Owners of small lawns ask our garden tool shops for a robotic lawn mower that needs no buried wire.
We want to sell one that runs on our existing battery pack and charges at our existing dock.

1. It keeps lawns of up to 500 m2 mown and covers all of the lawn at least every second day. It finds its way by satellite (RTK) and camera.
2. Cutting width is at least 160 mm. The owner sets the cutting height by hand, without tools, over at least 35 to 50 mm.
3. It climbs slopes of 30 % and copes with uneven ground.
4. It runs 60 minutes on one charge at a mean draw of 60 W. The pack is our 18 V, 4 Ah slide pack: 118 x 78 x 63 mm, 0.68 kg. The owner can take it out by hand.
5. The dock gives 20 V at 3 A. It meets the mower head-on at two contacts, 48 mm apart and 80 mm above the ground.
6. Ready to run, it fits in 650 x 510 x 320 mm and weighs at most 13 kg, so that one person can carry it.
7. Protection is IP56. It stays outdoors all season and gets hosed down.
8. It is to meet IEC 60335-2-107. A press on its top, lifting it or tipping it over must stop wheels and blades, even if the software hangs or a wire breaks.
9. The owner changes the cutting edges with one common tool. A workshop can change a wheel drive from outside, without taking the body apart.
10. It has a USB connection for service logs, and a closed opening of at least 55 x 35 mm underneath for a later accessory.
11. We expect to sell 60,000 a year. Factory cost should stay below 280 dollars.

# The design

**What slope, lawn and battery ask for**

At the 13 kg limit, a 30 % slope pulls back with 13 x 9.81 x 0.287 = 37 N. I allow a tenth of the weight, 13 N, for rolling drag in grass. Two driven 220 mm wheels then need 50 x 0.11 / 2 = 2.8 N m each. A gearmotor rated at 3 N m and 30 rpm covers that while the drag stays below 2 x 3 / 0.11 - 37 = 18 N, and drives the mower at 0.35 m/s.

With a 180 mm cut this makes 0.18 x 0.35 x 3600 = 227 m2 an hour before overlap. The 500 m2 lawn takes about three charges. With 3 x 72 / 60 = 3.6 h at the dock, before losses, they fit in a day. The pack holds 18 x 4 = 72 Wh, against 60 Wh for an hour at 60 W.

**Two driven wheels and one caster**

Four driven wheels would grip better. Two more gearmotors of 0.8 kg each would bring an 11.4 kg mower to the 13 kg limit before their wheels are added, and would cost more. I drive two wheels and let one caster trail. A caster in front would swing through the space behind the dock contacts.

The wheels are large because the axle height sets the hull's underside. With the axle 110 mm up, the belly is at 82 mm. A 160 mm wheel would lower it to 52 mm, into the uncut grass.

The gearmotors lie in line, with 100 mm between their back ends. The battery stands upright and reaches into that gap. Laid flat lengthwise, it would take 118 mm of the hull's length instead of 63 mm. Upright, it ends 235 mm above the ground, well within the height limit.

The cutting disc sits behind the axle, 45 mm right of centre. That leaves an uncut strip of 94 mm beside the right wheel's outer face. A centred disc would leave 139 mm.

**Free blades on a direct-driven disc**

A rigid bar passes every stone strike to the motor. Three small blades on pivots can fold back instead, and when folded they lie inside the 156 mm disc. Each is 35 x 18 x 0.6 mm, in hardened 420 stainless steel.

At 2,800 rpm the tips run at 26 m/s. A 2.5 g blade pulls with 0.0025 x 0.0725 x 293² = 16 N on its M4 shoulder screw. The screw threads into a brass insert moulded into the PA6-GF30 disc, so it seats on metal.

A 60 W motor drives the disc directly: 0.2 N m x 293 rad/s = 59 W. No belt or gearbox is needed, which serves the cost aim.

**A deck that floats and doesn't jam**

Height is set at 30, 40, 50 and 60 mm. A motor and position sensor could do this, but the cost aim rules them out. The owner turns a knob, and a cam under it lifts the deck 10 mm per quarter turn. A sprung ball holds each step. With about 14 N of deck weight on a ramp of 10 in 24 mm, the knob needs about 0.3 N m, friction included.

The deck only rests on the cam, so the ground can push it up. A column in a sleeve would be simpler. Lifted at the guard's front edge, 101 mm from its axis, it jams at a friction of 0.3 unless the sleeve is 2 x 0.3 x 101 = 61 mm long.

Two parallel arms, 32 mm apart on 6 mm pins, avoid this. The same lift puts 101 / 32 = 3.2 times its force into each arm. Friction then takes 4 x 0.3 x 3.2 x 3 = 12 N mm per newton, against a lever of 70 mm. The arms lie level at the lowest setting, so a push from the front can't wedge the deck down. A comb at the guard's front helps it ride up.

**Wheel load stays off the gearbox shaft**

Each wheel has its own 12 mm stainless axle in two 6001 bearings. The gearmotor turns it through a tang in a slot.

I take 64 N of weight on the wheel and the whole 37 N side force of a slope at ground level. The moment at the circlip groove is 64 x 19 + 37 x 110 = 5.3 N m. On 11.5 mm diameter that is 35 MPa, or about 106 MPa with a threefold shock, while 303 stainless yields at about 190 MPa. A notch factor of 3 for the groove also brings the steady stress to 106 MPa, against a fatigue limit of about 240 MPa. The outer bearing sees about 570 N, or 1.7 kN with shock, below its static rating of about 2.4 kN.

**Keeping a hosed-down machine dry**

A tub and an upper housing form one sealed hull. A 3 mm silicone cord is pressed into a 2.3 mm gap, a squeeze of 23 %. Most covers around the hull only take sun and knocks and needn't seal.

- The cutter motor's carrier passes the floor inside a rubber bellows with two steel clamps.
- The axles have lip seals.
- The battery bay has its own foam-sealed lid and a drain with a duckbill.
- Leads from antenna, keypad and camera enter through sealed sockets in the roof.
- The key board with the USB socket lies outside the hull, so it is varnished except at that socket.

**Stopping without software**

The stop key is a plate of about 80 x 100 mm on top, just ahead of the antenna. A magnet in each corner lets a push on any edge trip it. Two Hall switches watch the caster stem, which drops 7 mm when the mower is lifted. Two ball switches open at 25 degrees of tilt. Any channel, or a broken wire, latches all three motors into braking in hardware.

The main board still needs a watchdog, which isn't in the model yet. It must trip the same latch when the controller's pulses stop for 0.1 s. Without it, only a press on the stop key would stop a mower whose nose is lifted by less than 25 degrees while the software hangs. With it, the mower would drive at most 0.35 x 0.1 = 0.035 m between the hang and the trip. The pulses must come only from the program loop that looks for a lifted nose, so that loop can't hang unnoticed.

Fuse check: 2 + 2 + 4.5 A for the motors and about 0.6 A for the electronics is 9.1 A, under the 10 A fuse.

**Processes for 60,000 a year**

Housings and covers are injection moulded, with walls of mostly 2.5 to 3.5 mm and draft on the drawn faces. This volume pays for the tub's three slides, which form the gearmotor seats and the charging wires' hole. Screw bosses and seal seats come out of the same shot.

- Outer covers are ASA, for sunlight. The hull behind them is ABS.
- Wheels, guard and motor carrier are PP-GF30. Arms, bracket and axle housings are PA6-GF30.
- Wheel hubs and the cutter hub are pressed and sintered. Blades are stamped and pins are headed.
- The axles are turned, milled and ground, because bearings and seal need true diameters.

Motors, bearings, seals, camera, RTK receiver and vision module are bought.

**Assembly and service**

The tub comes first, with its bushes, hatch, cam and bellows. The linkage with the cutter motor drops in from above, and the guard goes on from below. Drive units enter from the sides. Caster, boards and nose follow, then the upper housing on 14 screws, the battery and lid, and the covers. Disc and wheels go on last.

For service, a drive comes out sideways once its wheel is off, and is unplugged at the opening. Cable loops allow for this. Blades come off from below with a 3 mm hex key.

**Check against the brief**

1. 500 m2 every second day: area met by calculation, to be tested with real overlap. All of the lawn: missed along walls, where a strip of about 94 mm stays uncut. My question to the buyer: may the owner trim it by hand? A disc further out would narrow it, but bring the blades nearer to feet. Finding its way by RTK and camera: to be tested.
2. Cut 180 mm wide, 30 to 60 mm high, set by hand: met.
3. 30 % slope: torque not shown, as 2.8 of the rated 3 N m rests on a guessed drag. The drag must be measured; above 18 N, stronger gearmotors are needed. Grip on wet grass and uneven ground are to be tested.
4. One hour: 72 Wh against 60 Wh, to be tested. Pack out by hand: met, with 20 mm of finger room on each side.
5. Dock: met. The contact faces are centred 48 mm apart and span the 80 mm height.
6. Size 576 x 457 x 283 mm and mass 11.4 kg: met.
7. IP56 and a season outdoors: to be tested.
8. IEC 60335-2-107, stop key, tail lift and tipping: to be tested. Lifting the nose by less than 25 degrees: missed as drawn if the software hangs, until the watchdog is added; otherwise to be tested. Staying put on a slope after a stop: missed, as only the gearmotors' own friction, not yet measured, holds the mower.
9. Blade and drive service: met.
10. USB socket, and a 62 x 40 mm opening: met.
11. Cost: not costed, so staying below 280 dollars isn't shown; parts and assembly must be priced before release. Direct cutter drive, manual height setting, two-wheel drive and moulded parts serve it.

Weak spots, all still open:

- At the 60 mm setting the deck can rise only 3 mm more. If that proves too little on uneven ground, this setting must go; at 50 mm, 13 mm remain.
- Lifting the nose by less than 25 degrees is left to the controller, and the watchdog, once added, will cover only its hanging. Telling a lifted nose from a slope is to be tested, above all when backing downhill, where the wheels' current is small too.
- When the mower backs up a steep slope, an estimated 3 to 5 N rest on the caster, against 2.6 N from its drop spring. False stops must be tested for; if they occur, more weight must move onto the caster.
- Shorted windings brake only a turning motor, so a stopped mower may creep on a slope. Each gearmotor must hold 37 x 0.11 / 2 = 2.0 N m without current, by its own friction when run in, or else by a spring-applied brake. Room for a brake would have to be made, as the 85.4 mm wide battery bay leaves only (100 - 85.4) / 2 = 7.3 mm behind each motor.
- The USB and rain inputs still need discharge tests.

The model below has no watchdog and no brakes. I won't release it until the watchdog is in and the mower has passed the tests named above, among them those of nose lift and of holding on a slope; the strip along walls stays open until the buyer answers.

design.py (build123d, millimetres) builds the pieces and their assembly, and ends with product, the parts list, where each made piece names the folder of its shop programs. Its other words: bodies: what moves as one, the first standing still; joins: how the copies of a body hold; joints: a tree, each at 0 in the pose drawn; stops: copies that meet at the end of a range; loops: pins that close a linkage; followers: pushed along until they touch; rolls: how it runs on the floor; springs: their two ends; cables: drawn only; order: each copy with the way it comes from, and how far; show: about six seconds of the product at work; along: threaded on before the wire is fixed; slings: cloth or cord fast to two bodies; yearly: how many are made in a year; spec: the ratings, loads, sizes and flows of such a product; drives: what moves each axis. Part 1 of 4:

FILE: design.py
"""Robot lawn mower: two driven wheels in front, a trailing caster, and a floating three-blade cutter.

x points forward from the drive axle, y to the left, z up from the ground.
An outline is a list of corners (u, v, radius); a side outline lies in x and z.
"""
import math

from build123d import *


# ---------------------------------------------------------------- outlines
def both(spots):
    """Spots on the left side, and their twins on the right."""
    return [(x, side * y) for x, y in spots for side in (1, -1)]


def symmetric(half):
    """The whole outline from its left half, which is given from tail to nose."""
    return [*((x, -y, r) for x, y, r in half), *half[::-1]]


def oblong(x, y, length, width, r=0):
    return [(x + i * length / 2, y + k * width / 2, r) for i, k in ((-1, -1), (1, -1), (1, 1), (-1, 1))]


def grid(x, y, length, width):
    return [corner[:2] for corner in oblong(x, y, length, width)]


def polar(centre, r, angles):
    return [(centre[0] + r * math.cos(math.radians(a)), centre[1] + r * math.sin(math.radians(a))) for a in angles]


def strip(a, b, width, r=0):
    """The outline of a rib from a to b."""
    side = Vector(a[1] - b[1], b[0] - a[0]).normalized() * (width / 2)
    return [(p[0] + k * side.X, p[1] + k * side.Y, r) for p, k in ((a, -1), (b, -1), (b, 1), (a, 1))]


def grown(outline, by):
    """The outline with every side moved outward by that much."""
    corners = [Vector(u, v) for u, v, _ in outline]
    sense = math.copysign(1, sum(a.cross(b).Z for a, b in zip(corners, corners[1:] + corners[:1])))
    result = []
    for k, (p, (_, _, r)) in enumerate(zip(corners, outline)):
        a, b = (p - corners[k - 1]).normalized(), (corners[(k + 1) % len(corners)] - p).normalized()
        q = p + Vector(a.Y + b.Y, -a.X - b.X) * (sense * by / (1 + a.dot(b)))
        result.append((q.X, q.Y, r and max(r + by * math.copysign(1, sense * a.cross(b).Z), 0.4)))
    return result


# ------------------------------------------------------------------ sizes
WIDTH = 457
WALL = 3  # covers
HEAVY_WALL = 3.5  # tub, housing, skirt, wheels
LIGHT_WALL = 2.5  # small shells
RIB = 2
SEAM, GLUE_GAP = 0.6, 0.08  # gaps between neighbouring covers, and in a glued seat

# Thread-forming screws: clearance hole, pilot hole, boss
BIG_CLEAR, BIG_PILOT, BIG_BOSS, BIG_DEPTH = 4.6, 3.3, 8.6, 11.5
SMALL_CLEAR, SMALL_PILOT, SMALL_BOSS = 3.2, 2.3, 6
M4_CLEAR = 4.5
GROMMET_HOLE, LEAD_D, CHARGE_WIRE = 12, 4, 2
STUD_D, STUD_HEAD, STUD_LENGTH, STUD_KNURL, STUD_HOLE = 4, 7, 9, 3.5, 3.94  # the lid's knurled hinge pins
TAB_W, TAB_T, TAB_HOLE, TAB_DIMPLE, TAB_GRIP = 6.3, 0.8, 1.65, 4, 7.5  # quick-connect tab 6.3 x 0.8, IEC 61210; the dimple's hole lies 4 from its tip

# Wheels
WHEEL_R, ROOT_R, FACE_R, WHEEL_WIDTH = 110, 100, 88, 44.5
RIM_R, TYRE_LIP = 93.5, 4  # core under the tread
TEETH, TOOTH_ROOT, TOOTH_TIP, TOOTH_PHASE = 26, 9.2, 2.8, 4.7
SPOKES, SPOKE_POSE = 3, 40
POCKET_R, POCKET_FLOOR_R, POCKET_DEPTH, POCKET_SLOPE = 80, 68, 5, 33
SLOT_POCKET = [(24, -9.6, 1), (84, -5.9, 0), (84, 5.9, 0), (24, 9.6, 1)]
SIDE_POCKET = [(38, 15, 3), (98, 10.5, 0), (67, 68, 0)]
MAIN_POCKET = [(28.5, -19.5, 2), (84, -19.5, 0), (84, 19.5, 0), (28.5, 19.5, 2), (24, 8, 0), (24, -8, 0)]
CAP_R, CAP_SEAT_Z, CAP_BEAD, WHEEL_WASHER = 17.8, -9, 0.4, (24, 8.4, 2)
HUB_AF, HUB_LENGTH, HUB_SOCKET, HUB_NECK = 27, 11, 9, 14

# Drive units, measured outward from the gearmotor's flange
PAD_Y, GASKET_T, GASKET_SHEET, FLANGE_T = 147, 1.6, 2, 4  # the flange seats on the bosses, which sets the gasket's squeeze
DRIVE_Y = PAD_Y + FLANGE_T
DRIVE_FLANGE = oblong(0, 0, 76, 48, 7)
DRIVE_SCREWS = grid(0, 0, 62, 34)
GEARMOTOR_D, GEARBOX_LENGTH, GEARMOTOR_LENGTH, GEARMOTOR_BOSS, TANG = 42, 52, 97, 29, 5
GASKET_D, GEARMOTOR_WAY = GEARMOTOR_D + 7, GEARMOTOR_D + 0.6
PILOT_SEAL = (GEARMOTOR_BOSS, 1.5, 1.15)  # O-ring: bore, cord, squeezed
BEARING_BORE, BEARING_D, BEARING_W, BEARING_SEAT = 12, 28, 8, 27.92  # 6001
JOURNAL, RELIEF, TRACK = 12.01, (11.7, 0.9), 11.94  # ground to k6, out of a relief at the head; the bearings slip over the seal's track
INNER_BEARING_AT, OUTER_BEARING_AT, SEAL_AT, SEAL_D, BARREL_END = 17, 28, 38.5, 30, 46
SPACER = (16, 12.1, INNER_BEARING_AT + BEARING_W, OUTER_BEARING_AT)  # between the inner rings
AXLE_HEAD_D, AXLE_START, AXLE_END, AXLE_SLOT, AXLE_SLOT_END = 16, 4.5, 74.5, 5.1, 14.5
HUB_AT, AXLE_FLATS, AXLE_THREAD, AXLE_PITCH, THREAD_RUN_OUT = 48, 10, 8, 1.25, 2
FLATS_AT, THREAD_AT = HUB_AT - 0.5, HUB_AT + HUB_SOCKET
CLIP_AT, CLIP_GROOVE, CLIP_WIDTH = OUTER_BEARING_AT + BEARING_W, 11.5, 1.1
WHEEL_AT = WIDTH / 2 - DRIVE_Y
WEB_Z = HUB_AT + HUB_LENGTH - WHEEL_AT  # the wheel's web, from its outer face

# Tub and upper housing
HULL = symmetric([(-347, 58, 12), (-213, 135, 30), (130, 135, 15)])
BELLY_Z, FLOOR_Z, TUB_PARTING, RIM_Z = 82, 106, 121, 136
DECK_RECESS = [(-420, 60, 0), (-31, 60, 0), (-39, FLOOR_Z, 5), (-420, FLOOR_Z, 0)]
EAR_Z, GROOVE_Z, FOOT_Z, ROOF_Z = 131, 138.3, 141.5, 202
HOUSING_SIDE = [(-420, 100, 0), (175, 100, 0), (175, 130, 0), (70, ROOF_Z, 30), (-420, ROOF_Z, 0)]
HOUSING_SCREWS = both([(-357, 30), (-322, 84), (-255, 122.5), (-180, 145), (-60, 145), (51, 145), (140, 55)])
EAR_WIDTH = 14
HOUSING_POSTS = both([(-360, 42), (-326, 86), (-290, 107), (-250, 130), (-200, 150), (-160, 150), (-122, 150), (-65, 150), (-30, 150), (30, 150), (62, 150), (96, 150),
                      (145, 100), (145, 60), (145, 20)])
SKIRT_SCREWS = both([(-298, 106), (-212, 151), (-140, 152)])
HATCH_AT = (-180, 84)  # accessory hatch
HATCH_OUTLINE, HATCH_OPENING, HATCH_SCREWS = oblong(0, 0, 92, 60, 8), oblong(0, 0, 62, 40, 6), grid(0, 0, 78, 46)
HATCH_GASKET, HATCH_FOAM, HATCH_RIM = grown(HATCH_OPENING, 4), 3, 2
CHARGE_HOLE, VENT_HOLE = (129.5, 47, 94), (-250, 70)  # in the tub's front wall behind the nose, and in the roof
ROOF_SOCKETS = {"antenna": (-172, 66), "keypad": (-132, 68), "camera": (32, 62)}  # sealed sockets for the three leads from outside the hull
ANTENNA_HOLE, CAMERA_HOLE, SOCKET_WAY, PLUG_Z, PLUG_REACH = (-291, 22), (46, 0), 22, 219.5, 14
SEAL_PINCH = 2.3  # a pip on each rib of the housing comes this near the hull's outline, and grips the seal

# Top shell
SHELL_Z = 213
SHELL_PLAN = symmetric([(-352, 68, 10), (-207, 154, 28), (146, 154, 14), (156, 50, 40)])
SHELL_SIDE = [(-420, 60, 0), (200, 60, 0), (200, 106, 0), (106, 189, 120), (70, SHELL_Z, 12), (-420, SHELL_Z, 0)]
SHELL_EDGE = [(-420, 40, 0), (230, 40, 0), (230, 115.5, 0), (143, 115.5, 2), (141, 107.5, 2), (130, 107.5, 0), (128, 166, 42),
              (-55, 166, 10), (-75, 143, 6), (-144, 143, 5), (-180, 176, 5), (-420, 176, 0)]
SHELL_NOTCH = (72.5, 199, 1)  # in each side, behind the front slope: x, foot, depth
SHELL_SCREWS = both([(-180, 84), (-118, 88), (25, 88)])
SHELL_OPENING = symmetric([(-87, 45, 8), (-56, 74, 8), (9, 74, 4)])  # round the battery bay
RAIN_PINS, RAIN_CLEAR, LUG_SHEET = [(-230, 82), (-230, 96)], 3.2, 0.8  # two M3 screws with ring terminals

# Skirt
HEM_Z, SKIRT_Z, CREASE_R = 54, 141, 12
SKIRT_HEM = symmetric([(-395, 88, 10), (-277, 215, 30), (-90, 215, 0)])
SKIRT_CREASE, CREASE_Z = symmetric([(-386, 84, 10), (-272, 205, 28), (-90, 205, 0)]), [108, 117, 117, 117, 117, 108]
SKIRT_TOP = symmetric([(-348, 72, 8), (-243, 163, 20), (-90, 163, 0)])
SKIRT_FRONT = [(-104, 44, 0), (-60, 44, 0), (-60, 170, 0), (-122, 170, 0), (-120, 87, 2), (-114.5, 81.5, 6)]
TAIL_X, TAIL_WIDTH, TAIL_TOP_X, TAIL_Z, TAIL_SLOPE = -400, 132, -390, 134, 0.44
SIDE_RECESS = [(-226, 172, 4), (-166, 172, 5), (-166, 215, 0), (-262, 215, 0)]
CORNER_RECESS = [(-340, 89, 6), (-255, 168, 4), (-291, 214, 0), (-392, 112, 0)]
COMB = [-50, -30, -10, 10, 30, 50]
SKIRT_RIBS = [*(((x, 166), (x, 220)) for x in (-128, -152, -196, -236)), *(((x, y), (x - 38, y + 35)) for x, y in ((-258, 164), (-290, 134), (-326, 98)))]

# Console, stop key, keypad
SHOULDER_Z, CONSOLE_EDGE_Z, CONSOLE_Z = 231, 241, 246
CONSOLE_FOOT = symmetric([(-213, 100, 30), (-175, 100, 0), (-164, 112, 0), (14, 112, 8)])
CONSOLE_EDGE = symmetric([(-211.5, 99, 29), (-146, 99, 0), (-135, 111, 0), (13.5, 111, 7.5)])
SHOULDER_PLAN = symmetric([(-70, 154, 3), (48, 154, 4), (48, 37.5, 3), (117, 37.5, 4)])  # the neck under the camera stands upright
CONSOLE_SCREWS = both([(-57, 141), (34, 141)])
STOP_X, STOP_TOP, STOP_RIM, STOP_TRAVEL, TRAY_Z = -158, 258, 243.5, 5, 236
STOP_PLAN = oblong(STOP_X, 0, 80, 100, 11)
STOP_POSTS, STOP_MAGNETS = grid(STOP_X, 0, 44, 44), grid(STOP_X, 0, 58, 78)  # a magnet in each corner, so that a push on any edge trips
TRAY_DRAINS, TRAY_DRAIN, TRAY_COLLAR = grid(STOP_X, 0, 40, 96.6), (14, 3.6, 1.2), (14.4, 11, 2.6)  # rain leaves beside the key board
KEYS, KEY_D = both([(-96, 11), (-96, 28)]), 10
LAMPS, LAMP_BAR, MAT_PLAN = [(-107, y) for y in (-18, -6, 6, 18)], oblong(-107, 0, 4, 48, 1.5), oblong(-100, 0, 26, 78, 4)
MAT_WALL, MAT_FOOT, MAT_BEAD = 2.4, 0.7, 0.6  # foot and bead are squeezed between board and console
USB_AT, USB_HOLE = (-100, 64), 14

# Orange cover
CROWN_Y, COVER_Y, COVER_CROWN, SHELL_CROWN, COVER_LIP = 45, 185, (18, 6), (10, 0), 7
COVER_PLAN = symmetric([(-128, 150, 5), (-78, COVER_Y, 10), (62, COVER_Y, 40), (150.5, 150, 8), (164.5, CROWN_Y, 30)])
COVER_SIDE = [(-230, 20, 0), (260, 20, 0), (260, 49, 0), (108.5, 201.5, 200), (58, 240, 48), (-113, 240, 12), (-230, 170, 0)]
COVER_RIBS, COVER_SCREWS = [-64, -32, -16, 0, 20], both([(64, 143)])
POST_Z, SPRUE_POST = 221, (-130, -64)  # the top shell's posts: two under the cover, one that takes the sprue
HOOK_X, HOOK_WIDTH, HOOK_Y, HOOK_Z, HOOK_BARB = -43, 10, 150.6, 221, 1.2
HOOK_SLOT, COVER_REST = oblong(HOOK_X, 218.6, 7.4, 1.2), ((136, 140), (145, 140))

# Camera pod
POD_WIDTH, POD_DRAFT = 74, 2.5
POD_BROW, POD_CHIN = (141, 266.5), (131, 237)
POD_FRONT = [(*POD_BROW, 0), (*POD_CHIN, 0), (118, SHOULDER_Z, 0)]
POD_SIDE = [(15, SHOULDER_Z, 0), (*POD_FRONT[2][:2], 0), POD_FRONT[1], POD_FRONT[0], (86, 283, 0), (15.6, 249, 0)]
CHIN_BACK = 115  # where the bezel's chin ends
POD_SCREWS = both([(30, 23), (58, 23)])
LENS_DOWN, CAMERA_BACK, CAMERA_SCREWS = 16.5, 19, both([(0, 14)])
LENS_LOOK = Vector(POD_BROW[1] - POD_CHIN[1], 0, POD_CHIN[0] - POD_BROW[0]).normalized()
LENS_SIDE = Vector(POD_CHIN[0] - POD_BROW[0], 0, POD_CHIN[1] - POD_BROW[1]).normalized()
LENS_PLANE = Plane(Vector(POD_BROW[0], 0, POD_BROW[1]) + LENS_SIDE * LENS_DOWN, LENS_SIDE, LENS_LOOK)

# Antenna
ANTENNA_AT, NECK_R, DOME_R, DISH_Z, DOME_FOOT_Z, DOME_EDGE_Z, DOME_Z = (-291, 0), 58, 76, 230, 238, 262, 271
DOME_SCREWS, DOME_SEAT_Z = polar((0, 0), 62.5, (38, 142, 218, 322)), 241
DOME_SEAL, SPIGOT_R, GLAND = (142, 2.5, 1.95), 71.1, (239.3, 242.4)  # O-ring: bore, cord, squeezed between the base's spigot and the cap's bore
LEAD_TOWER_Z = 226  # the grommet stands high, so that the lead has room to bend
SCREW_SEAL = (3, 1, 0.78)  # O-ring round each cap screw
NECK_SCREWS, RECEIVER_SCREWS, RECEIVER_Z = polar((0, 0), 44, (0, 90, 180, 270)), polar((0, 0), 44, (45, 135, 225, 315)), 240

# Nose
NOSE_Z = 67
NOSE_LIP = symmetric([(117, 158, 3), (131, 158, 3), (151, 138, 4), (176, 70, 4), (176, 48, 3), (158, 44, 0)])
NOSE_LIP_SIDE = [(100, 50, 0), (190, 50, 0), (190, 68, 0), (165, 77, 0), (149, 87, 0), (100, 87, 0)]
NOSE_BLOCK, NOSE_BLOCK_Z = symmetric([(121, 153, 3), (131, 153, 3), (148.5, 134, 6), (165.5, 98, 6)]), 107
NOSE_CREST, NOSE_CREST_Z = symmetric([(143.5, 116, 3), (155, 116, 3), (164.5, 96, 6)]), 114.5
NOSE_SEAM_X = 129
NOSE_SCREWS = [(108, -88), (108, 0), (108, 88)]
CONTACT_SCREWS, CONTACT_Z, CONTACT_X = both([(153, 24)]), 73, 165.8
CONTACT_T, CONTACT_WIDTH, CONTACT_HEIGHT, CONTACT_TAIL, CONTACT_BEND = TAB_T, 20, 32, 6, 1
CONTACT_TAB = (-9, 11)  # its tab: behind the screw, and high

# Battery bay and lid
PACK_X, PACK_Z, PACK_LENGTH, PACK_WIDTH, PACK_BODY, PACK_TOWER = -72.5, 117, 118, 76, 50, 12
BAY_PLAN, BAY_FLOOR_Z, BAY_RIM_Z, BAY_WALL, DRAIN_AT = oblong(-41, 0, 64, 79, 6), 115, 234.5, 3.2, (-55, 25)
BAY_MOUTH, MOUTH_WALL = symmetric([(-74.3, 37, 3), (-49.5, 58.8, 8), (-7.7, 58.8, 3)]), 2.6  # 20 mm for the fingers on each flank of the pack
TERMINAL_X, TERMINAL_T, TAB_LENGTH = -16, TAB_T, 13
TERMINALS, BLOCK_PLUG = [(TERMINAL_X, y) for y in (-12, 0, 12)], (9.6, 36, 1)
TAB_HOLES = [(0, -2.4), (0, TAB_DIMPLE - TAB_LENGTH)]  # one keys the blade into its block, one takes the receptacle's dimple
LID_HINGE, LID_EYE, LID_BACK, LID_WIDTH, LUG_Y, LUG_T = (-1, 237.5), STUD_D + 0.25, -79.5, 132, 67, 3.6
LINER_Z, LINER_T, LINER_PLAN, LID_REST_X = 237.1, 2, grown(BAY_MOUTH, 4), -42  # the liner shuts the latch off from the bay
LID_GASKET, LID_GASKET_BORE, LID_FOAM = grown(BAY_MOUTH, MOUTH_WALL + 1), grown(BAY_MOUTH, -1), 4
PAD_AT, PAD_PLAN, PAD_T = (-36, 0), oblong(0, 0, 12, 30, 3), 3
LID_R = CONSOLE_Z - LID_HINGE[1]
LID_FRONT = LID_HINGE[0] + LID_R
LID_PLAN = symmetric([(LID_BACK, 42, 2), (-52.2, LID_WIDTH / 2, 12), (LID_FRONT, LID_WIDTH / 2, 0)])
KEEPER_WIDTH, KEEPER_SLOT = 25, (17, 4.4)  # the bolt catches in a keeper on the housing, which takes the gasket's thrust
KEEPER_BACK = LID_BACK - SEAM - HEAVY_WALL
KEEPER_PLAN = oblong(KEEPER_BACK + HEAVY_WALL / 2, 0, HEAVY_WALL, KEEPER_WIDTH, 1)
KEEPER_NOTCH = symmetric([(LID_BACK, KEEPER_WIDTH / 2, 1.6), (KEEPER_BACK, KEEPER_WIDTH / 2, 1)])[::-1]
LID_OPENING = [(x, y, r or 0.5) for x, y, r in grown(LID_PLAN + KEEPER_NOTCH, SEAM)]
LID_OPEN = round(2 * math.degrees(math.atan((LID_R + SEAM) / LID_R)), 1)
LATCH_X, LATCH_TRAVEL, BOLT_Z, BOLT_TIP, BOLT_END, LATCH_RIB = -66, 3.5, 241, -82.2, -60, -45
BOLT_T, BOLT_RAMP, STEM_FOOT_Z, SUNK_HEAD = 3.6, 3, 241.2, (5.5, 1.5)

# Cutter deck, at the 60 mm setting
CUTTER_AT, CUT_HEIGHT, HEIGHT_STEP = (-156, -45), 60, 10
GUARD_PLAN = [(-257, -87, 25), (-205, -146, 8), (-75, -146, 15), (-55, -126, 15), (-55, -3, 50), (-114, 56, 50), (-198, 56, 50), (-257, -3, 50)]
GUARD_RIM_Z, GUARD_KNEE_Z, GUARD_Z = 54, 86, 101
APRON_SIDE = [(-202, 46.2, 4), (-99, 42, 22), (-84, 62, 0), (-203, 62, 0)]
RAMP_TEETH, RAMP_ROOT, RAMP_TIP, RAMP_TOP = range(-119, 22, 20), -54.4, (-25, 75), 77  # a comb at 35 degrees, on which the deck rides up
GUARD_SCREWS, GUARD_SEAT = polar(CUTTER_AT, 28.4, (0, 100, 180, 270)), 89.5  # one is out of step, so that the guard fits one way
CUP_R, CUP_TOP, CUP_DRAFT, MOTOR_Z = 33, 192, 0.6, 104
MOTOR_D, MOTOR_LENGTH, MOTOR_BOSS, MOTOR_SCREWS = 57, 60, 25, polar((0, 0), 38.9 / 2, (45, 135, 225, 315))  # the round face of a 57 mm motor
MOTOR_SEAL = (48, 2, 1.5)  # O-ring: bore, cord, squeezed
MOTOR_KEY_R, MOTOR_KEY = 27.2, 2.4  # a rib in the cup runs in a groove of the motor, and lines up its screw holes
CARRIER_SPRUE = (CUTTER_AT[0] - 18, CUTTER_AT[1])
SPINDLE_D, SPINDLE_FLAT, HUB_TOP, DISC_SEAT, DISC_SCREWS = 8, 3, 94, 76, polar((0, 0), 14, (60, 180, 300))
HUB_STEPS, HUB_FLANGE, HUB_FLOOR = (14, 38, 16), 6, 78  # diameters of the hub's pilot, flange and neck; the shaft's end seats on its floor
BLADE_THREAD, BLADE_SOCKET = (4, 0.7), (3, 2.4)
INSERT_D, INSERT_LENGTH, INSERT_MOUTH, INSERT_HEAD = 6, 9, 0.8, (8, 2)  # M4 inserts with a hexagon head, moulded in; the blade screws seat on metal
DISC_R, PIVOT_R, BLADE_ANGLES, PAD_Z = 78, 64, (0, 120, 240), CUT_HEIGHT + 1.2
BLADE_LENGTH, BLADE_WIDTH, BLADE_T, BLADE_HOLE, BLADE_HEEL, BLADE_BEVEL = 35, 18, 0.6, 6.4, 9.5, 20
SHOULDER_D, SHOULDER_LENGTH, BLADE_SCREW_HEAD, BLADE_SCREW_LENGTH = 6, 1.5, (10, 3.2), 7
COLLAR_R, COLLAR_Z, NECK_Z, NECK_END, NECK_WALL = 43, 119, 161.5, 169, 1.4  # the bellows: its wall is given as the clamps squeeze it
COLLAR_LEAD, CUFF_STRETCH, BAND = 4, 0.3, (7, 0.6)  # the collar stands ahead of the cutter, which swings forward as it sinks
COLLAR_AT = (CUTTER_AT[0] + COLLAR_LEAD, CUTTER_AT[1])
ARM_X, CARRIER_X, ARM_Z, ARM_GAP, ARM_RISE = -294, -224, 122, 32, 3 * HEIGHT_STEP  # the arms lie level at the lowest setting, so no push wedges the deck down
ARM_LENGTH = math.hypot(CARRIER_X - ARM_X, ARM_RISE)
ARM_ANGLE = math.degrees(math.atan2(ARM_RISE, CARRIER_X - ARM_X))
DECK_FLOAT = 3  # above the top setting
ARM_WIDTH, ARM_DEPTH, CHEEK_Y, CHEEK_T = 41, 14, 22.9, 4.2
PIN_D, PIN_HEAD, PIN_GRIP, PIN_GROOVE, PIN_LENGTH = 6, (10, 2), 50.2, (5, 0.75), 53.5
PIN_SEAT, ARM_EYE, ARM_SET = 5.92, 6.15, 0.125  # pins are pressed into the cheeks; the bracket's are set off by the play that the deck's weight takes up
BRACKET_Z, BRACKET_SCREWS = 113, grid(ARM_X + 20, CUTTER_AT[1], 24, 66)

# Height knob and cam
KNOB_AT, KNOB_R, KNOB_WELL_Z, KNOB_SEAT, KNOB_TOP = (-80, -80), 23, 233, 235, 247.5
KNOB_KEY = oblong(0, 0, 10.4, 8.4, 2)
CAM_Z, CAM_R, CAM_TOP_LAND, CAM_RAMP, CAM_SHAFT, CAM_GLAND = 138, 24.5, 177, 24, 14.2, 2.6
CAM_TURN = math.degrees(math.atan2(CUTTER_AT[1] - KNOB_AT[1], CUTTER_AT[0] - KNOB_AT[0]))
DETENT_R, DETENT_TOWER, DETENT_BALL, DETENT_HOLE, DETENT_SEAT = 18, 11.4, 6, 4.8, 113
DETENT_AT = polar(KNOB_AT, DETENT_R, [CAM_TURN])[0]
BALL_Z = CAM_Z - math.sqrt(DETENT_BALL**2 - DETENT_HOLE**2) / 2

# Caster
ROLLER_R, ROLLER_X, ROLLER_HALF, TRAIL = 39, -338, 31, 20
SWIVEL_X = ROLLER_X + TRAIL
STEM_D, STEM_BEND, STEM_KNEE_Z, STEM_SIDE, STEM_TOP, STEM_END = 10, 15, 83, 48, 160, -25
TOWER_Z, CASTER_DROP, BUSH_SEATS = 140, 7, (-14, 24.9)  # the drop is less than a bush is long, so that none can leave its seat
TOWER_D, TOWER_GUSSETS, GUSSET_Z = 21, (0, 45, 135, 180, 225), 130
BUSH_FLANGE, BUSH_SEAT, BUSH_DEPTH, WASHER_T, CROSS_PIN, ROLLER_PLAY = 2, 13.92, 8.5, 2, 3, 0.8
PIN_STACK = BUSH_FLANGE + WASHER_T + CROSS_PIN / 2
SWIVEL_PINS = (FLOOR_Z - PIN_STACK, TOWER_Z + PIN_STACK - WASHER_T + CASTER_DROP)
AXLE_PINS = (BUSH_SEATS[0] - PIN_STACK - ROLLER_PLAY, BUSH_SEATS[1] + PIN_STACK)
SPRING_WASHER, BOOT_ROOF = (18, 10.5, 1.6), 1.2  # the spring that drops the caster stands on the upper pin, under the boot's roof
SPRING_SEAT_Z = SWIVEL_PINS[1] + CROSS_PIN / 2 + SPRING_WASHER[2]
ROLLER_SCREWS = polar((0, 0), 23, (0, 120, 240))

# Boards
BOARD_T, BOARD_Z, LIFT_BOARD_Z, KEY_BOARD_Z = 1.6, 103, 165, 229.9
MAIN_AT, MAIN_PLAN, MAIN_HOLES = (75, -45), oblong(0, 6, 94, 162, 3), grid(0, 6, 84, 152)
VISION_AT, VISION_PLAN, VISION_HOLES = (83, 87), oblong(0, 0, 70, 70, 3), grid(0, 0, 60, 60)
LIFT_PLAN, LIFT_HOLES = oblong(0, 6, 20, 62, 2), both([(0, 21)])
KEY_PLAN = [(-85, -50, 2), (-85, 86, 2), (-113, 86, 2), (-113, 44, 2), (-192, 44, 2), (-192, -44, 2), (-113, -44, 2), (-113, -50, 2)]
KEY_HOLES, TRAY_HOLE, POST_WAY = [(-100, -45), (-96, 0), (-100, 45), (-100, 81)], (-184, 0), 12
MAIN_SOCKETS = {"right motor": (-37, -48), "cutter motor": (-37, -14), "left motor": (-37, 20), "battery": (-37, 50), "charge": (-29, 81),
                "antenna": (12, 82), "vision": (28, 82), "lift": (41, 52), "keypad": (41, 22)}
VISION_SOCKETS = {"main": (8, -29), "camera": (-28, -5)}
KEY_LEAD_AT, LIFT_SOCKET = (-130, 0), (0, 32)
CHIP_AT, CHIP, SINK_SIZE, SINK_HEIGHT, SINK_FINS = (0, -5), (30, 3.2), 30, 16, 6


# ----------------------------------------------------------- plain features
def ring(outline, z):
    """The outline as a wire at height z: a number, one for each corner, or a function of x and y."""
    heights = [z(u, v) for u, v, _ in outline] if callable(z) else z if isinstance(z, list) else [z] * len(outline)
    corners = [Vector(u, v, h) for (u, v, _), h in zip(outline, heights)]
    turns = []
    for k, (p, (_, _, r)) in enumerate(zip(corners, outline)):
        a, b = (corners[k - 1] - p).normalized(), (corners[(k + 1) % len(corners)] - p).normalized()
        half = math.radians(a.get_angle(b)) / 2
        back, bulge = r / math.tan(half), r / math.sin(half) - r
        turns.append((p + a * back, p + (a + b).normalized() * bulge, p + b * back) if r else (p,))
    edges = []
    for turn, following in zip(turns, turns[1:] + turns[:1]):
        edges += [Edge.make_three_point_arc(*turn)] if len(turn) > 1 else []
        edges.append(Edge.make_line(turn[-1], following[0]))
    return Wire(edges)


def skin(*rings):
    return Solid.make_loft(rings, ruled=True)


def prism(outline, z0, z1, draft=0, at=None):
    """The outline, true at z0 (or at "at"), drawn to z1 and growing that way by the draft."""
    if not draft:
        return Solid.extrude(Face(ring(outline, z0)), (0, 0, z1 - z0))
    rate = math.tan(math.radians(draft)) * math.copysign(1, z1 - z0)
    return skin(*(ring(grown(outline, (z - (z0 if at is None else at)) * rate), z) for z in (z0, z1)))


def across(side, y0=-300, y1=300):
    """A side outline drawn across the mower."""
    return Solid.extrude(Face(ring(side, -y0).moved(Location(Plane.XZ))), (0, y1 - y0, 0))


def crowned(side, crown, reach=260):
    """A side outline drawn across the mower, standing forward and up by the crown in the middle."""
    sections = []
    for y in (-reach, -CROWN_Y, CROWN_Y, reach):
        share = (COVER_Y - abs(y)) / (COVER_Y - CROWN_Y)
        sections.append(ring([(x + crown[0] * share, z + crown[1] * share, r) for x, z, r in side], -y).moved(Location(Plane.XZ)))
    return skin(*sections)


def turned(section):
    """A section of corners (r, z, radius), revolved about z."""
    return Solid.revolve(Face(ring([(*corner, 0)[:3] for corner in section], 0).moved(Location(Plane.XZ))), 360, Axis.Z)


def at_spots(shape, spots):
    return [shape.moved(Location((x, y, 0))) for x, y in spots]


def pegs(spots, d, z0, z1, draft=0):
    """Round bosses or cores, d across at z0 and growing toward z1 by the draft."""
    far = d / 2 + abs(z1 - z0) * math.tan(math.radians(draft))
    return at_spots(turned([(0, z0), (d / 2, z0), (far, z1), (0, z1)]), spots)


def bores(spots, d, mouth, floor, lead=0.4, draft=0.6):
    """Cored holes with a lead-in at the mouth; they have their size 4 mm in."""
    inward, rate = math.copysign(lead, floor - mouth), math.tan(math.radians(draft))
    wide, narrow = d / 2 + (4 - lead) * rate, d / 2 + (4 - abs(floor - mouth)) * rate
    return at_spots(turned([(0, mouth), (wide + lead, mouth), (wide, mouth + inward), (narrow, floor), (0, floor)]), spots)


def face_groove(seal, z):
    """The groove of an O-ring in a face that looks up; the ring fills four fifths of it."""
    (bore, cord, deep), r = seal, (seal[0] + seal[1]) / 2
    return turned([(r - 0.66 * cord, z), (r - 0.64 * cord, z - deep), (r + 0.64 * cord, z - deep), (r + 0.66 * cord, z)])


def shifted(spots, by):
    return [(u + by[0], v + by[1], *rest) for u, v, *rest in spots]


def cut(shapes):
    add(shapes, mode=Mode.SUBTRACT)


def rim_at(shape, z):
    """The edges that lie level at that height."""
    return [e for e in shape.edges() if all(abs(e.position_at(t).Z - z) < 1e-4 for t in (0, 0.5, 1))]


def wall_point(spot, depth):
    """The point inside the hull's wall, that deep, which lies nearest to a spot outside it."""
    p = Vector(*spot)
    return tuple(ring(grown(HULL, -depth), 0).distance_to_with_closest_points(p)[1])[:2]


ORIGIN = [(0, 0)]
ON_Y = Location((0, 0, 0), (90, 0, 0))  # z points to the right, -y
SIDES = [Location((0, 0, WHEEL_R), (0, 0, turn)) * ON_Y for turn in (0, 180)]  # the axle, pointing right and left


# ---------------------------------------------------------------- covers
def shell_body(inset):
    plan = prism(grown(SHELL_PLAN, -inset), SHELL_Z + 5, 95 - inset, 1.5, at=SHELL_Z)
    return plan & crowned(grown(SHELL_SIDE, -inset), SHELL_CROWN)


def make_top_shell():
    under = SHELL_Z - WALL
    with BuildPart() as shell:
        add(shell_body(0))
        cut(shell_body(WALL))
        cut(across(SHELL_EDGE))
        x, foot, depth = SHELL_NOTCH
        cut([prism(oblong(x, side * (SHELL_PLAN[-2][1] - depth + 2.4), 3, 4), foot, SHELL_Z + 1, 1.5) for side in (1, -1)])
        bosses = pegs(CONSOLE_SCREWS, BIG_BOSS, SHELL_Z - BIG_DEPTH - 2, under + 1, 1) + pegs([*COVER_SCREWS, SPRUE_POST], 13.4, POST_Z, under + 1, 2)
        ribs = [((x, -half), (x, half)) for x, half in ((-345, 44), (-222, 52), (-104, 128))]
        ribs += [((-270, -100), (-270, 34)), ((-270, 54), (-270, 100)), ((-160, -128), (-160, 52)), ((-160, 80), (-160, 128))]  # with gaps for the antenna's lead and socket
        ribs += [((x0, side * y), (x1, side * y)) for x0, x1, y in ((-222, -104, 40), (-222, 40, 110)) for side in (1, -1)]
        add(bosses + [prism(strip(a, b, 1.6), ROOF_Z, under + 1, 1) for a, b in ribs])  # the ribs rest on the housing
        cut(bores(CONSOLE_SCREWS, BIG_PILOT, SHELL_Z, SHELL_Z - BIG_DEPTH) + pegs([*COVER_SCREWS, SPRUE_POST], 8.6, POST_Z - WALL, under - 1, 2))
        holes = pegs(SHELL_SCREWS + COVER_SCREWS + shifted(NECK_SCREWS, ANTENNA_AT), BIG_CLEAR, under - 1, POST_Z + 1)
        holes += pegs([ANTENNA_HOLE, ROOF_SOCKETS["keypad"], ROOF_SOCKETS["camera"]], SOCKET_WAY, under - 1, SHELL_Z + 1) + pegs(RAIN_PINS, RAIN_CLEAR, under - 1, SHELL_Z + 1)
        x, y = ROOF_SOCKETS["antenna"]
        holes.append(prism(oblong(x - 12.5, y, SOCKET_WAY + 25, SOCKET_WAY, 10), under - 1, SHELL_Z + 1))  # the antenna's plug comes up here
        cut([*holes, *pegs([KNOB_AT], CAM_SHAFT + 1, under - 1, SHELL_Z + 1), prism(SHELL_OPENING, under - 1, SHELL_Z + 1)])
    return shell.part


def skirt_form(inset):
    hem = ring(grown(SKIRT_HEM, -0.98 * inset + 0.16 * bool(inset)), HEM_Z - bool(inset))
    crease = ring(grown(SKIRT_CREASE, -0.9 * inset), [z - 0.65 * inset for z in CREASE_Z])
    form = skin(hem, crease, ring(grown(SKIRT_TOP, -0.3 * inset), SKIRT_Z - inset))
    return form.fillet(CREASE_R - inset, [e for e in form.edges() if crease.distance_to(e.center()) < 0.01 and e.center().X < SKIRT_FRONT[0][0]])


def skirt_tail(inset):
    foot = oblong(TAIL_X + 35, 0, 70, TAIL_WIDTH, 8)
    top = oblong(TAIL_TOP_X + 29, 0, 58, TAIL_WIDTH - 8, 8)
    roof = lambda x, y: TAIL_Z - 1.1 * inset + TAIL_SLOPE * (x - TAIL_TOP_X)
    hem = [HEM_Z - 1] if inset else [HEM_Z, HEM_Z + 2.5]
    tail = skin(*(ring(grown(foot, -inset), z) for z in hem), ring(grown(top, -inset), roof))
    return tail.fillet(2.5 - inset / 2, tail.faces().sort_by(Axis.Z)[-1].edges())


def skirt_recesses(inset):
    """Two draining recesses in each shoulder."""
    floors = (lambda x, y: 127.5 - 0.2 * (y - 172), lambda x, y: 128 + 0.24 * (x + 255) - 0.23 * (y - 168))
    left = [skin(ring(grown(plan, inset), lambda x, y: floor(x, y) - inset), ring(grown(plan, inset + 5), lambda x, y: floor(x, y) + 36))
            for plan, floor in zip((SIDE_RECESS, CORNER_RECESS), floors)]
    left = [recess.fillet(2 + inset, recess.faces().sort_by(Axis.Z)[0].edges()) for recess in left]
    return left + [recess.mirror(Plane.XZ) for recess in left]


def skirt_body(inset):
    return skirt_form(inset).fuse(skirt_tail(inset)).cut(*skirt_recesses(inset))


def skirt_opening():
    return prism(grown(HULL, WALL + SEAM), HEM_Z - 10, 170)


def make_skirt():
    with BuildPart() as skirt:
        add(skirt_body(0))
        cut(skirt_body(HEAVY_WALL))
        cut([skirt_opening(), across(SKIRT_FRONT)])
        ribs = [prism(strip(a, b, 1.5), 78, SKIRT_Z, 0.5) for left in SKIRT_RIBS for a, b in zip(*(both([end]) for end in left))]
        teeth = [skin(ring(oblong(TAIL_X + 7, y, 5, 1.6), HEM_Z - 6), ring(oblong(TAIL_X + 5.5, y, 9, 1.8), HEM_Z), ring(oblong(TAIL_TOP_X + 2.5, y, 3, 3.2), TAIL_Z - 1))
                 for y in COMB]  # part the grass at the tail
        add([*(Compound(ribs) & skirt_body(HEAVY_WALL / 2)).solids(), *teeth, *pegs(SKIRT_SCREWS, BIG_BOSS, TUB_PARTING, SKIRT_Z - 1.5, 1)])
        cut(bores(SKIRT_SCREWS, BIG_PILOT, TUB_PARTING, SKIRT_Z - HEAVY_WALL - 0.5))
    return skirt.part


def console_rise(inset):
    low, edge, top = SHELL_Z - bool(inset), CONSOLE_EDGE_Z - 0.45 * inset, CONSOLE_Z - inset
    rise = skin(ring(grown(CONSOLE_FOOT, -inset), low), ring(grown(CONSOLE_EDGE, -inset), edge), ring(grown(CONSOLE_EDGE, -4.5 - 0.45 * inset), top))
    return rise.fillet(5 - inset, rim_at(rise, edge) + rim_at(rise, top))


def console_body(inset):
    shoulder = prism(grown(SHOULDER_PLAN, -inset), SHELL_Z - bool(inset), SHOULDER_Z - inset, -1.5, at=SHELL_Z)
    thin = LIGHT_WALL * bool(inset)
    wells = [prism(grown(STOP_PLAN, 0.4 + thin), TRAY_Z - thin, CONSOLE_Z + 1, 1),
             *pegs([KNOB_AT], 2 * (KNOB_R + 1 + thin), KNOB_WELL_Z - thin, CONSOLE_Z + 1, 2),
             *pegs(CONSOLE_SCREWS, 10 + 1.6 * thin, SHELL_Z + WALL - 2 * inset, SHOULDER_Z + 1, 1)]
    return console_rise(inset).fuse(shoulder).cut(*wells)


def hook_notches():
    notch = [(HOOK_X - HOOK_WIDTH / 2 - 1.5, SHELL_Z, 0), (HOOK_X + HOOK_WIDTH / 2 + 1.5, SHELL_Z, 0),
             (HOOK_X + HOOK_WIDTH / 2 + 1, HOOK_Z, 0), (HOOK_X - HOOK_WIDTH / 2 - 1, HOOK_Z, 0)]
    return [across(notch, side * (HOOK_Y - 2), side * (HOOK_Y + 8)) for side in (1, -1)]


def make_console():
    under = CONSOLE_Z - WALL
    board_top = KEY_BOARD_Z + BOARD_T
    with BuildPart() as console:
        add(console_body(0))
        cut(console_body(WALL))
        add(pegs(KEY_HOLES, SMALL_BOSS, board_top, under + 1, 1))
        add(pegs([TRAY_HOLE], SMALL_BOSS, board_top, TRAY_Z - 1, 1) + pegs([TRAY_HOLE], SMALL_BOSS, under - 1, TRAY_Z - 1, 1))
        cut(bores(KEY_HOLES, SMALL_PILOT, board_top, under) + bores([TRAY_HOLE], SMALL_PILOT, board_top, under - LIGHT_WALL))
        outside, inside, high = TRAY_COLLAR  # keeps rain from the holes of the stop key's posts
        add(pegs(STOP_POSTS, outside, TRAY_Z + high, TRAY_Z - 1, 1))
        cut(pegs(STOP_POSTS, inside, TRAY_Z, TRAY_Z + high + 1, 1))
        add([prism(oblong(x, y - math.copysign(2.8, y), TRAY_DRAIN[0] + 4, 1.5), KEY_BOARD_Z - 1, TRAY_Z - 1, 1) for x, y in TRAY_DRAINS])  # drip edges
        cut([prism(oblong(x, y, *TRAY_DRAIN), TRAY_Z - 4, TRAY_Z + 1) for x, y in TRAY_DRAINS])
        cut(prism(LID_OPENING, under - 1, CONSOLE_Z + 1))
        cut(pegs(KEYS, KEY_D + 0.6, under - 1, CONSOLE_Z + 1) + pegs([USB_AT], USB_HOLE, under - 1, CONSOLE_Z + 1))
        cut(prism(grown(LAMP_BAR, 0.2), under - 1, CONSOLE_Z + 1))
        cut(pegs(STOP_POSTS, 6.9, TRAY_Z - 4, TRAY_Z + 1) + pegs([KNOB_AT], 18, KNOB_WELL_Z - 4, KNOB_WELL_Z + 1))
        cut(pegs(CONSOLE_SCREWS, BIG_CLEAR, SHELL_Z - 1, SHELL_Z + 4))
        cut(pegs(POD_SCREWS, BIG_CLEAR, SHOULDER_Z - 4, SHOULDER_Z + 1) + pegs([CAMERA_HOLE], 18, SHOULDER_Z - 4, SHOULDER_Z + 1))
        cut([prism(oblong(HOOK_X, side * (HOOK_Y - 2.2), HOOK_WIDTH + 1, 4.6), HOOK_Z + 1, SHOULDER_Z + 1) for side in (1, -1)])
        cut(hook_notches())
        with BuildSketch(Plane.XY.offset(CONSOLE_Z)):  # a tick for each cutting height
            with Locations(KNOB_AT), PolarLocations(KNOB_R + 3.4, 4, CAM_TURN):
                Rectangle(2.8, 1.2)
        extrude(amount=-0.5, mode=Mode.SUBTRACT)
    return console.part


def cover_body(inset):
    return prism(grown(COVER_PLAN, -inset), 255, 130, 1, at=236) & crowned(grown(COVER_SIDE, -inset), COVER_CROWN)


def cover_window():
    """Leaves the console and the camera pod free."""
    half = [(-160, 112.4, 0), (14.4, 112.4, 8), (14.4, 37.5 + SEAM, 0), (117 + SEAM, 37.5 + SEAM, 4.5)]
    return prism(symmetric(half), 195, 260)


def hook_grooves(reach):
    return [across(oblong(HOOK_X, (HOOK_Z + SHOULDER_Z) / 2, HOOK_WIDTH + 4, SHOULDER_Z - HOOK_Z), side * HOOK_Y, side * reach) for side in (1, -1)]


def hook_slots(reach):
    return [across(HOOK_SLOT, side * (HOOK_Y - 0.4), side * reach) for side in (1, -1)]


def make_orange_cover():
    with BuildPart() as cover:
        add(cover_body(0))
        cut([cover_body(WALL), crowned(grown(COVER_SIDE, -COVER_LIP), COVER_CROWN)])
        inside = pegs(COVER_SCREWS, BIG_BOSS, POST_Z, 250, 1)
        for side in (1, -1):
            inside += [prism(strip((x, side * 120), (x, side * 156), 1.6), SHOULDER_Z, 250, 1) for x in COVER_RIBS]
            inside.append(prism(strip((-126, side * 115.5), (-71.5, side * 115.5), RIB), 226, 250, 1))  # wall beside the console
            hook = [(0.2, HOOK_Z - 5.5), (HOOK_BARB, HOOK_Z - 1.5), (HOOK_BARB + 0.5, 250), (-2.6, 250), (-2, HOOK_Z - 5.5)]
            ends = [Wire.make_polygon([(HOOK_X + k * (HOOK_WIDTH / 2 + (z - SHOULDER_Z) * 0.015), side * (HOOK_Y + y), z) for y, z in hook]) for k in (1, -1)]
            inside.append(skin(*ends))
        shell = crowned(grown(SHELL_SIDE, 0.1), SHELL_CROWN)  # the front corners rest on it
        inside += [prism(strip(a, b, 1.5), 155, 250, 0.6) - shell for a, b in zip(*(both([end]) for end in COVER_REST))]
        add([feature & cover_body(WALL / 2) for feature in inside])
        cut(hook_grooves(HOOK_Y + 4) + hook_slots(HOOK_Y + 4))
        cut(bores(COVER_SCREWS, BIG_PILOT, POST_Z, POST_Z + 15.5))
        cut(cover_window())
    return cover.part


def pod_body(inset, front=0):
    """The pod less a wall of that thickness; it runs on past the front, and its bottom stays, or drops by "front"."""
    side = grown(POD_SIDE, -inset)
    if inset:
        brow, crest = Vector(*side[3][:2]), Vector(*side[4][:2])
        ahead = brow + (brow - crest).normalized() * 12
        side = [(side[0][0], SHOULDER_Z - front, 0), (ahead.X, SHOULDER_Z - front, 0), (ahead.X, ahead.Y, 0), *side[4:]]
    body = across(side) & prism(oblong(80, 0, 200, POD_WIDTH - 2 * inset), 300, 220, POD_DRAFT, at=SHOULDER_Z)
    body = body.solid()
    roof = [e for e in body.edges() if abs(e.center().Y) > 20 and e.center().Z > 260 and e.length > 50]
    return body.fillet(5.5 - inset, roof)


def make_camera_pod():
    with BuildPart() as pod:
        add(pod_body(0))
        cut(pod_body(LIGHT_WALL, 1))
        add([boss & pod_body(LIGHT_WALL / 2) for boss in pegs(POD_SCREWS, BIG_BOSS, SHOULDER_Z, 290, 0.6)])
        for x, y in POD_SCREWS:
            cut(bores([(x, y)], BIG_PILOT, SHOULDER_Z, 237.5 + x / 2))
    return pod.part


def make_camera_bezel():
    """Lies on the lens axis, with its face at z = 0."""
    behind = grown(POD_SIDE, -LIGHT_WALL)
    slab = [POD_SIDE[1], POD_SIDE[2], POD_SIDE[3], behind[3], behind[2], (CHIN_BACK, SHOULDER_Z + 1.5, 0), (CHIN_BACK, SHOULDER_Z, 0)]
    with BuildPart() as bezel:
        add(LENS_PLANE.to_local_coords((across(slab) & pod_body(LIGHT_WALL + GLUE_GAP)).solid()))
        add(pegs(CAMERA_SCREWS, SMALL_BOSS, -CAMERA_BACK, -1, 1) + pegs(ORIGIN, 22.6, -6, -1, 1))
        cut(bores(CAMERA_SCREWS, SMALL_PILOT, -CAMERA_BACK, -LIGHT_WALL))
        cut(pegs(ORIGIN, 18.2, -1.2, 1) + pegs(ORIGIN, 14.6, -4, 0) + bores(ORIGIN, 17.2, -6, -LIGHT_WALL))  # window, lens way and the lens's O-ring
    return bezel.part


def make_antenna_base():
    floor = SHELL_Z + WALL
    section = [(0, SHELL_Z), (NECK_R - 0.3, SHELL_Z), (NECK_R, DISH_Z), (DOME_R - 0.6, DOME_FOOT_Z - 1), (DOME_R - 0.6, DOME_FOOT_Z),
               (SPIGOT_R + 1.8, DOME_FOOT_Z), (SPIGOT_R + 1.75, GLAND[0]), (SPIGOT_R + 0.02, GLAND[0]), (SPIGOT_R - 0.04, DOME_FOOT_Z + 6), (69, DOME_FOOT_Z + 6), (68.8, DOME_FOOT_Z - 0.6),
               (NECK_R - 2.7, DISH_Z + 2, 2), (NECK_R - 3.1, floor, 1.5), (0, floor)]
    with BuildPart() as base:
        add(turned(section))
        above_dish = turned([(50, 228), (70.5, 236.2), (70.5, 250), (50, 250)])
        add([seat & above_dish for seat in pegs(DOME_SCREWS, 10.2, DOME_SEAT_Z, 226, 1)])
        add(pegs(NECK_SCREWS, BIG_BOSS, SHELL_Z + BIG_DEPTH + 2, floor - 1, 1) + pegs(RECEIVER_SCREWS, SMALL_BOSS, RECEIVER_Z, RECEIVER_Z - 11, 1)
            + pegs(RECEIVER_SCREWS, 9.6, RECEIVER_Z - 10, floor - 1, 1))
        cut(pegs(DOME_SCREWS, 6.6, DOME_SEAT_Z - LIGHT_WALL, 226, 1) + pegs(DOME_SCREWS, SMALL_CLEAR, 230, 250) + pegs(DOME_SCREWS, 5.4, DOME_SEAT_Z - SCREW_SEAL[2], 250))
        cut(bores(NECK_SCREWS, BIG_PILOT, SHELL_Z, SHELL_Z + BIG_DEPTH) + bores(RECEIVER_SCREWS, SMALL_PILOT, RECEIVER_Z, RECEIVER_Z - 9.5)
            + pegs(RECEIVER_SCREWS, 5.2, RECEIVER_Z - 12.3, SHELL_Z - 1, 1))
        lead = shifted([ANTENNA_HOLE], (-ANTENNA_AT[0], 0))
        add(pegs(lead, SOCKET_WAY + 1, LEAD_TOWER_Z, floor - 1, 1))
        cut(pegs(lead, SOCKET_WAY - 4, LEAD_TOWER_Z - WALL, SHELL_Z - 1, 1) + pegs(lead, GROMMET_HOLE, SHELL_Z, LEAD_TOWER_Z + 1))
    return base.part


def dome_body(inset):
    low = DOME_FOOT_Z - bool(inset)
    with BuildPart() as dome:
        with BuildSketch(Plane.XZ) as section:
            with BuildLine():
                edge, crown = (DOME_R - 0.5 - inset, DOME_EDGE_Z - inset), (0, DOME_Z - inset)
                Polyline(crown, (0, low), (DOME_R - inset, low), edge)
                TangentArc(crown, edge, tangent=(1, 0))
            make_face()
            fillet(section.vertices().filter_by(lambda v: abs(v.Y - edge[1]) < 0.01), 6 - inset)
        revolve(axis=Axis.Z)
    return dome.part


def make_antenna_cap():
    with BuildPart() as cap:
        add(dome_body(0))
        bore = SPIGOT_R + DOME_SEAL[2]
        cut([dome_body(HEAVY_WALL), turned([(0, DOME_FOOT_Z), (bore + 0.65, DOME_FOOT_Z), (bore + 0.02, GLAND[0]), (bore - 0.02, GLAND[1]), (0, GLAND[1])])])
        add([boss & dome_body(WALL / 2) for boss in pegs(DOME_SCREWS, SMALL_BOSS + 1, DOME_SEAT_Z, DOME_Z, 0.6)])
        cut(bores(DOME_SCREWS, SMALL_PILOT, DOME_SEAT_Z, DOME_EDGE_Z - 1.5))
    return cap.part

def make_stop_key():
    """It bottoms on its four magnet bosses; its rim stays clear of the silt in the tray."""
    foot, under = TRAY_Z + STOP_TRAVEL, STOP_TOP - LIGHT_WALL
    with BuildPart() as key:
        add(prism(STOP_PLAN, STOP_RIM, STOP_TOP, -2, at=foot))
        fillet(key.edges().group_by(Axis.Z)[-1], 4)
        room = prism(grown(STOP_PLAN, -LIGHT_WALL), foot, under, -2)
        cut(room.fillet(1.5, rim_at(room, under)))
        add(pegs(STOP_POSTS, 6.4, TRAY_Z - LIGHT_WALL, under + 1, 0.6) + pegs(STOP_MAGNETS, 9.4, foot, under + 1, 1))
        cut(bores(STOP_POSTS, SMALL_PILOT, TRAY_Z - LIGHT_WALL, under))
        cut(bores(STOP_MAGNETS, 6 + 2 * GLUE_GAP, foot, foot + 3.3, 0.3, 0) + pegs(STOP_MAGNETS, 4.6, under, foot + 3, 1))
    return key.part


def nose_back(inset):
    """The room for the tub: a knock goes straight into its wall."""
    return prism(grown(oblong(80, 0, 99.6, 270, 15), inset), BELLY_Z - inset, 130, 1.5)


def nose_body(inset):
    low = NOSE_Z - bool(inset)
    lip = prism(grown(NOSE_LIP, -inset), low, 95, -1.5, at=NOSE_Z) & across(grown(NOSE_LIP_SIDE, -inset))
    block = skin(ring(grown(NOSE_BLOCK, -inset), low), ring(grown(NOSE_BLOCK, -inset - 0.9), NOSE_BLOCK_Z - 4 - 0.4 * inset),
                 ring(grown(NOSE_BLOCK, -0.6 * inset - 3.6), NOSE_BLOCK_Z - inset))
    crest = prism(grown(NOSE_CREST, -inset), 90, NOSE_CREST_Z - inset, -1.5)
    if not inset:
        block, crest = block.fillet(2, rim_at(block, NOSE_BLOCK_Z - 4)), crest.fillet(2, rim_at(crest, NOSE_CREST_Z))
    return block.fuse(lip, crest).cut(nose_back(inset))


def nose_notches():
    """Ways under the wall for the two contacts, windows under the tongues, and a slot in the back for the grommet of the charging wires."""
    gate = lambda y, width, top: [(y - width / 2 - 0.5, NOSE_Z, 0), (y + width / 2 + 0.5, NOSE_Z, 0), (y + width / 2, top, 0), (y - width / 2, top, 0)]
    along = lambda outline, x0, x1: prism(outline, x0, x1).moved(Location(Plane.YZ))
    x, y, z = CHARGE_HOLE
    return [*(along(gate(y, CONTACT_WIDTH + 1, CONTACT_Z), 158, 170) for _, y in CONTACT_SCREWS), nose_back(LIGHT_WALL) & prism(oblong(x, y, 12, 18), z - 9, NOSE_CREST_Z, 1),
            *(along(gate(y, 18, BELLY_Z - WALL), x - 9, 123) for x, y in NOSE_SCREWS)]


def nose_tongues():
    return [prism([(x - 8, y - 9, 3), (x + 12, y - 9, 0), (x + 12, y + 9, 0), (x - 8, y + 9, 3)], BELLY_Z - WALL, BELLY_Z) for x, y in NOSE_SCREWS]


def make_nose():
    with BuildPart() as nose:
        add(nose_body(0))
        add(nose_tongues())
        cut(nose_body(LIGHT_WALL))
        add(pegs(CONTACT_SCREWS, BIG_BOSS, CONTACT_Z, NOSE_CREST_Z - 1, 0.6))
        cut(bores(CONTACT_SCREWS, BIG_PILOT, CONTACT_Z, NOSE_CREST_Z - 4))
        cut(pegs(NOSE_SCREWS, BIG_CLEAR, BELLY_Z - 4, BELLY_Z + 1))
        cut(nose_notches())
        for y, low, high in ((157.4, NOSE_Z, 90), (151.8, 87, NOSE_BLOCK_Z)):  # the seam down each side, on lip and block
            cut([prism(oblong(NOSE_SEAM_X, side * (y + 2), 0.7, 4), low, high, 0.8) for side in (1, -1)])
    return nose.part


# ---------------------------------------------------------------- wheels
def wheel_pockets(sunk):
    """The spoke pattern, sunk that far below the face."""
    with BuildPart() as pockets:
        other_side = [(u, -v, r) for u, v, r in SIDE_POCKET]
        for plan, turn in ((SLOT_POCKET, 0), (SIDE_POCKET, 0), (other_side, 0), (MAIN_POCKET, 180 / SPOKES)):
            pocket = prism([(u, v, r and r + 2.6) for u, v, r in plan], -POCKET_DEPTH - sunk, 0.5 - sunk, POCKET_SLOPE, at=-sunk)
            add([pocket.rotate(Axis.Z, turn + k * 360 / SPOKES) for k in range(SPOKES)])
        run = (POCKET_R - POCKET_FLOOR_R) / POCKET_DEPTH
        add(turned([(0, 1 - sunk), (POCKET_R + run, 1 - sunk), (POCKET_FLOOR_R - run, -POCKET_DEPTH - 1 - sunk), (0, -POCKET_DEPTH - 1 - sunk)]), mode=Mode.INTERSECT)
    return pockets.part


def wheel_rim():
    return [(FACE_R - 0.3, -0.8), (FACE_R, -TYRE_LIP), (RIM_R, -TYRE_LIP), (RIM_R + 0.7, -WHEEL_WIDTH)]


def wheel_blank():
    return turned([(0, 0), (FACE_R - 1, 0), *wheel_rim(), (0, -WHEEL_WIDTH)])


def make_wheel():
    """The outer face lies on z = 0."""
    skin_t, web_top = 3.8, WEB_Z + HEAVY_WALL
    with BuildPart() as wheel:
        add(wheel_blank())
        cut(wheel_pockets(0))
        room = turned([(CAP_R + 3.4, -skin_t), (FACE_R - 3.4, -skin_t), (FACE_R - 3, -TYRE_LIP - 3.2), (RIM_R - 3.4, -TYRE_LIP - 3.2),
                       (RIM_R - 2.7, -WHEEL_WIDTH - 1), (0, -WHEEL_WIDTH - 1), (0, WEB_Z), (CAP_R + 2.4, WEB_Z)])
        cut(room - wheel_pockets(skin_t))
        socket_end = WEB_Z - HUB_LENGTH
        hexagon = [(*corner, 0) for corner in polar((0, 0), (HUB_AF + 0.1) / math.sqrt(3), range(0, 360, 60))]
        add(pegs(ORIGIN, 36.4, socket_end, WEB_Z + 1, 1))
        below_face = turned([(17, -1.5), (86, -1.5), (86, -6), (RIM_R - 1.5, -6), (RIM_R - 1.5, -42), (17, -42)]) - wheel_pockets(skin_t / 2) - pegs(ORIGIN, 39, WEB_Z + 1, 0)[0]
        labyrinth = turned([(29.2, -40.5), (30.8, -40.5), (31.2, 0), (28.8, 0)])  # keeps grass off the axle
        spokes = [prism(strip((30, 0), (RIM_R - 1, 0), 1.6), -40, 0, 0.5).rotate(Axis.Z, turn) for turn in range(0, 360, 20)]
        webs = [prism(strip((16, 0), (30, 0), 1.8), socket_end + 0.5, 0, 0.5).rotate(Axis.Z, turn) for turn in range(30, 360, 60)]
        add(labyrinth.fuse(*spokes, *webs) & below_face)
        cut(prism(hexagon, WEB_Z, socket_end - 1, 0.5))
        cut(turned([(0, 0), (CAP_R + 2.2, 0), (CAP_R + 0.3, -2.4), (CAP_R + 0.2, CAP_SEAT_Z), (CAP_R - 1, CAP_SEAT_Z), (CAP_R - 1.2, web_top - 1.4),
                    (10.6, web_top - 1.4), (10.4, web_top), (0, web_top)]))  # the cap hooks behind the washer
        cut(pegs(ORIGIN, HUB_NECK + 0.3, WEB_Z - 1, 0))
    return wheel.part


def make_tread():
    middle = -WHEEL_WIDTH / 2
    flank = [(ROOT_R - 1, TOOTH_ROOT / 2 + 1.8, 0), (ROOT_R + 1.6, TOOTH_ROOT / 2 - 0.5, 3), (WHEEL_R, TOOTH_TIP / 2 + 0.15, 0.7)]  # flared at the root
    tooth = [*((u, -v, r) for u, v, r in flank), *flank[::-1]]
    with BuildPart() as tread:
        add(turned([(FACE_R + 0.4, 0), *wheel_rim(), (ROOT_R, -WHEEL_WIDTH, 1), (ROOT_R + 0.3, middle), (ROOT_R, 0, 1)]))
        for edge, phase in ((0, 0), (-WHEEL_WIDTH, 180 / TEETH)):  # two staggered rows
            row = prism(tooth, middle, edge, -0.6)
            add([row.rotate(Axis.Z, phase + k * 360 / TEETH) for k in range(TEETH)])
    return tread.part


def make_wheel_cap():
    r, behind = WHEEL_WASHER[0] / 2, WEB_Z + HEAVY_WALL
    hook = [(r + 1.5, -2.2), (r + 1.3, behind - 1.2), (r + 0.2, behind - 1.2), (r - CAP_BEAD, behind - 0.4), (r - CAP_BEAD, behind - 0.2), (r + 0.15, behind + 0.1), (r, -2.2)]
    with BuildPart() as cap:
        add(turned([(0, 0), (CAP_R - 0.15, 0, 1), (CAP_R, CAP_SEAT_Z), (CAP_R - 1.5, CAP_SEAT_Z), (CAP_R - 1.7, -2.2), *hook, (0, -2.2)]))
    return cap.part


def roller_body(inset, way):
    """Half of the ball, on the side that "way" gives."""
    r, half = ROLLER_R - inset, ROLLER_HALF - inset
    with BuildPart() as ball:
        with BuildSketch(Plane.XZ) as section:
            Circle(r)
            with Locations((ROLLER_R, way * half / 2)):
                Rectangle(2 * ROLLER_R, half, mode=Mode.INTERSECT)
            fillet(section.vertices().filter_by(lambda v: v.X > 1 and abs(v.Y) > 1), 12 - inset)
        revolve(axis=Axis.Z)
    return ball.part
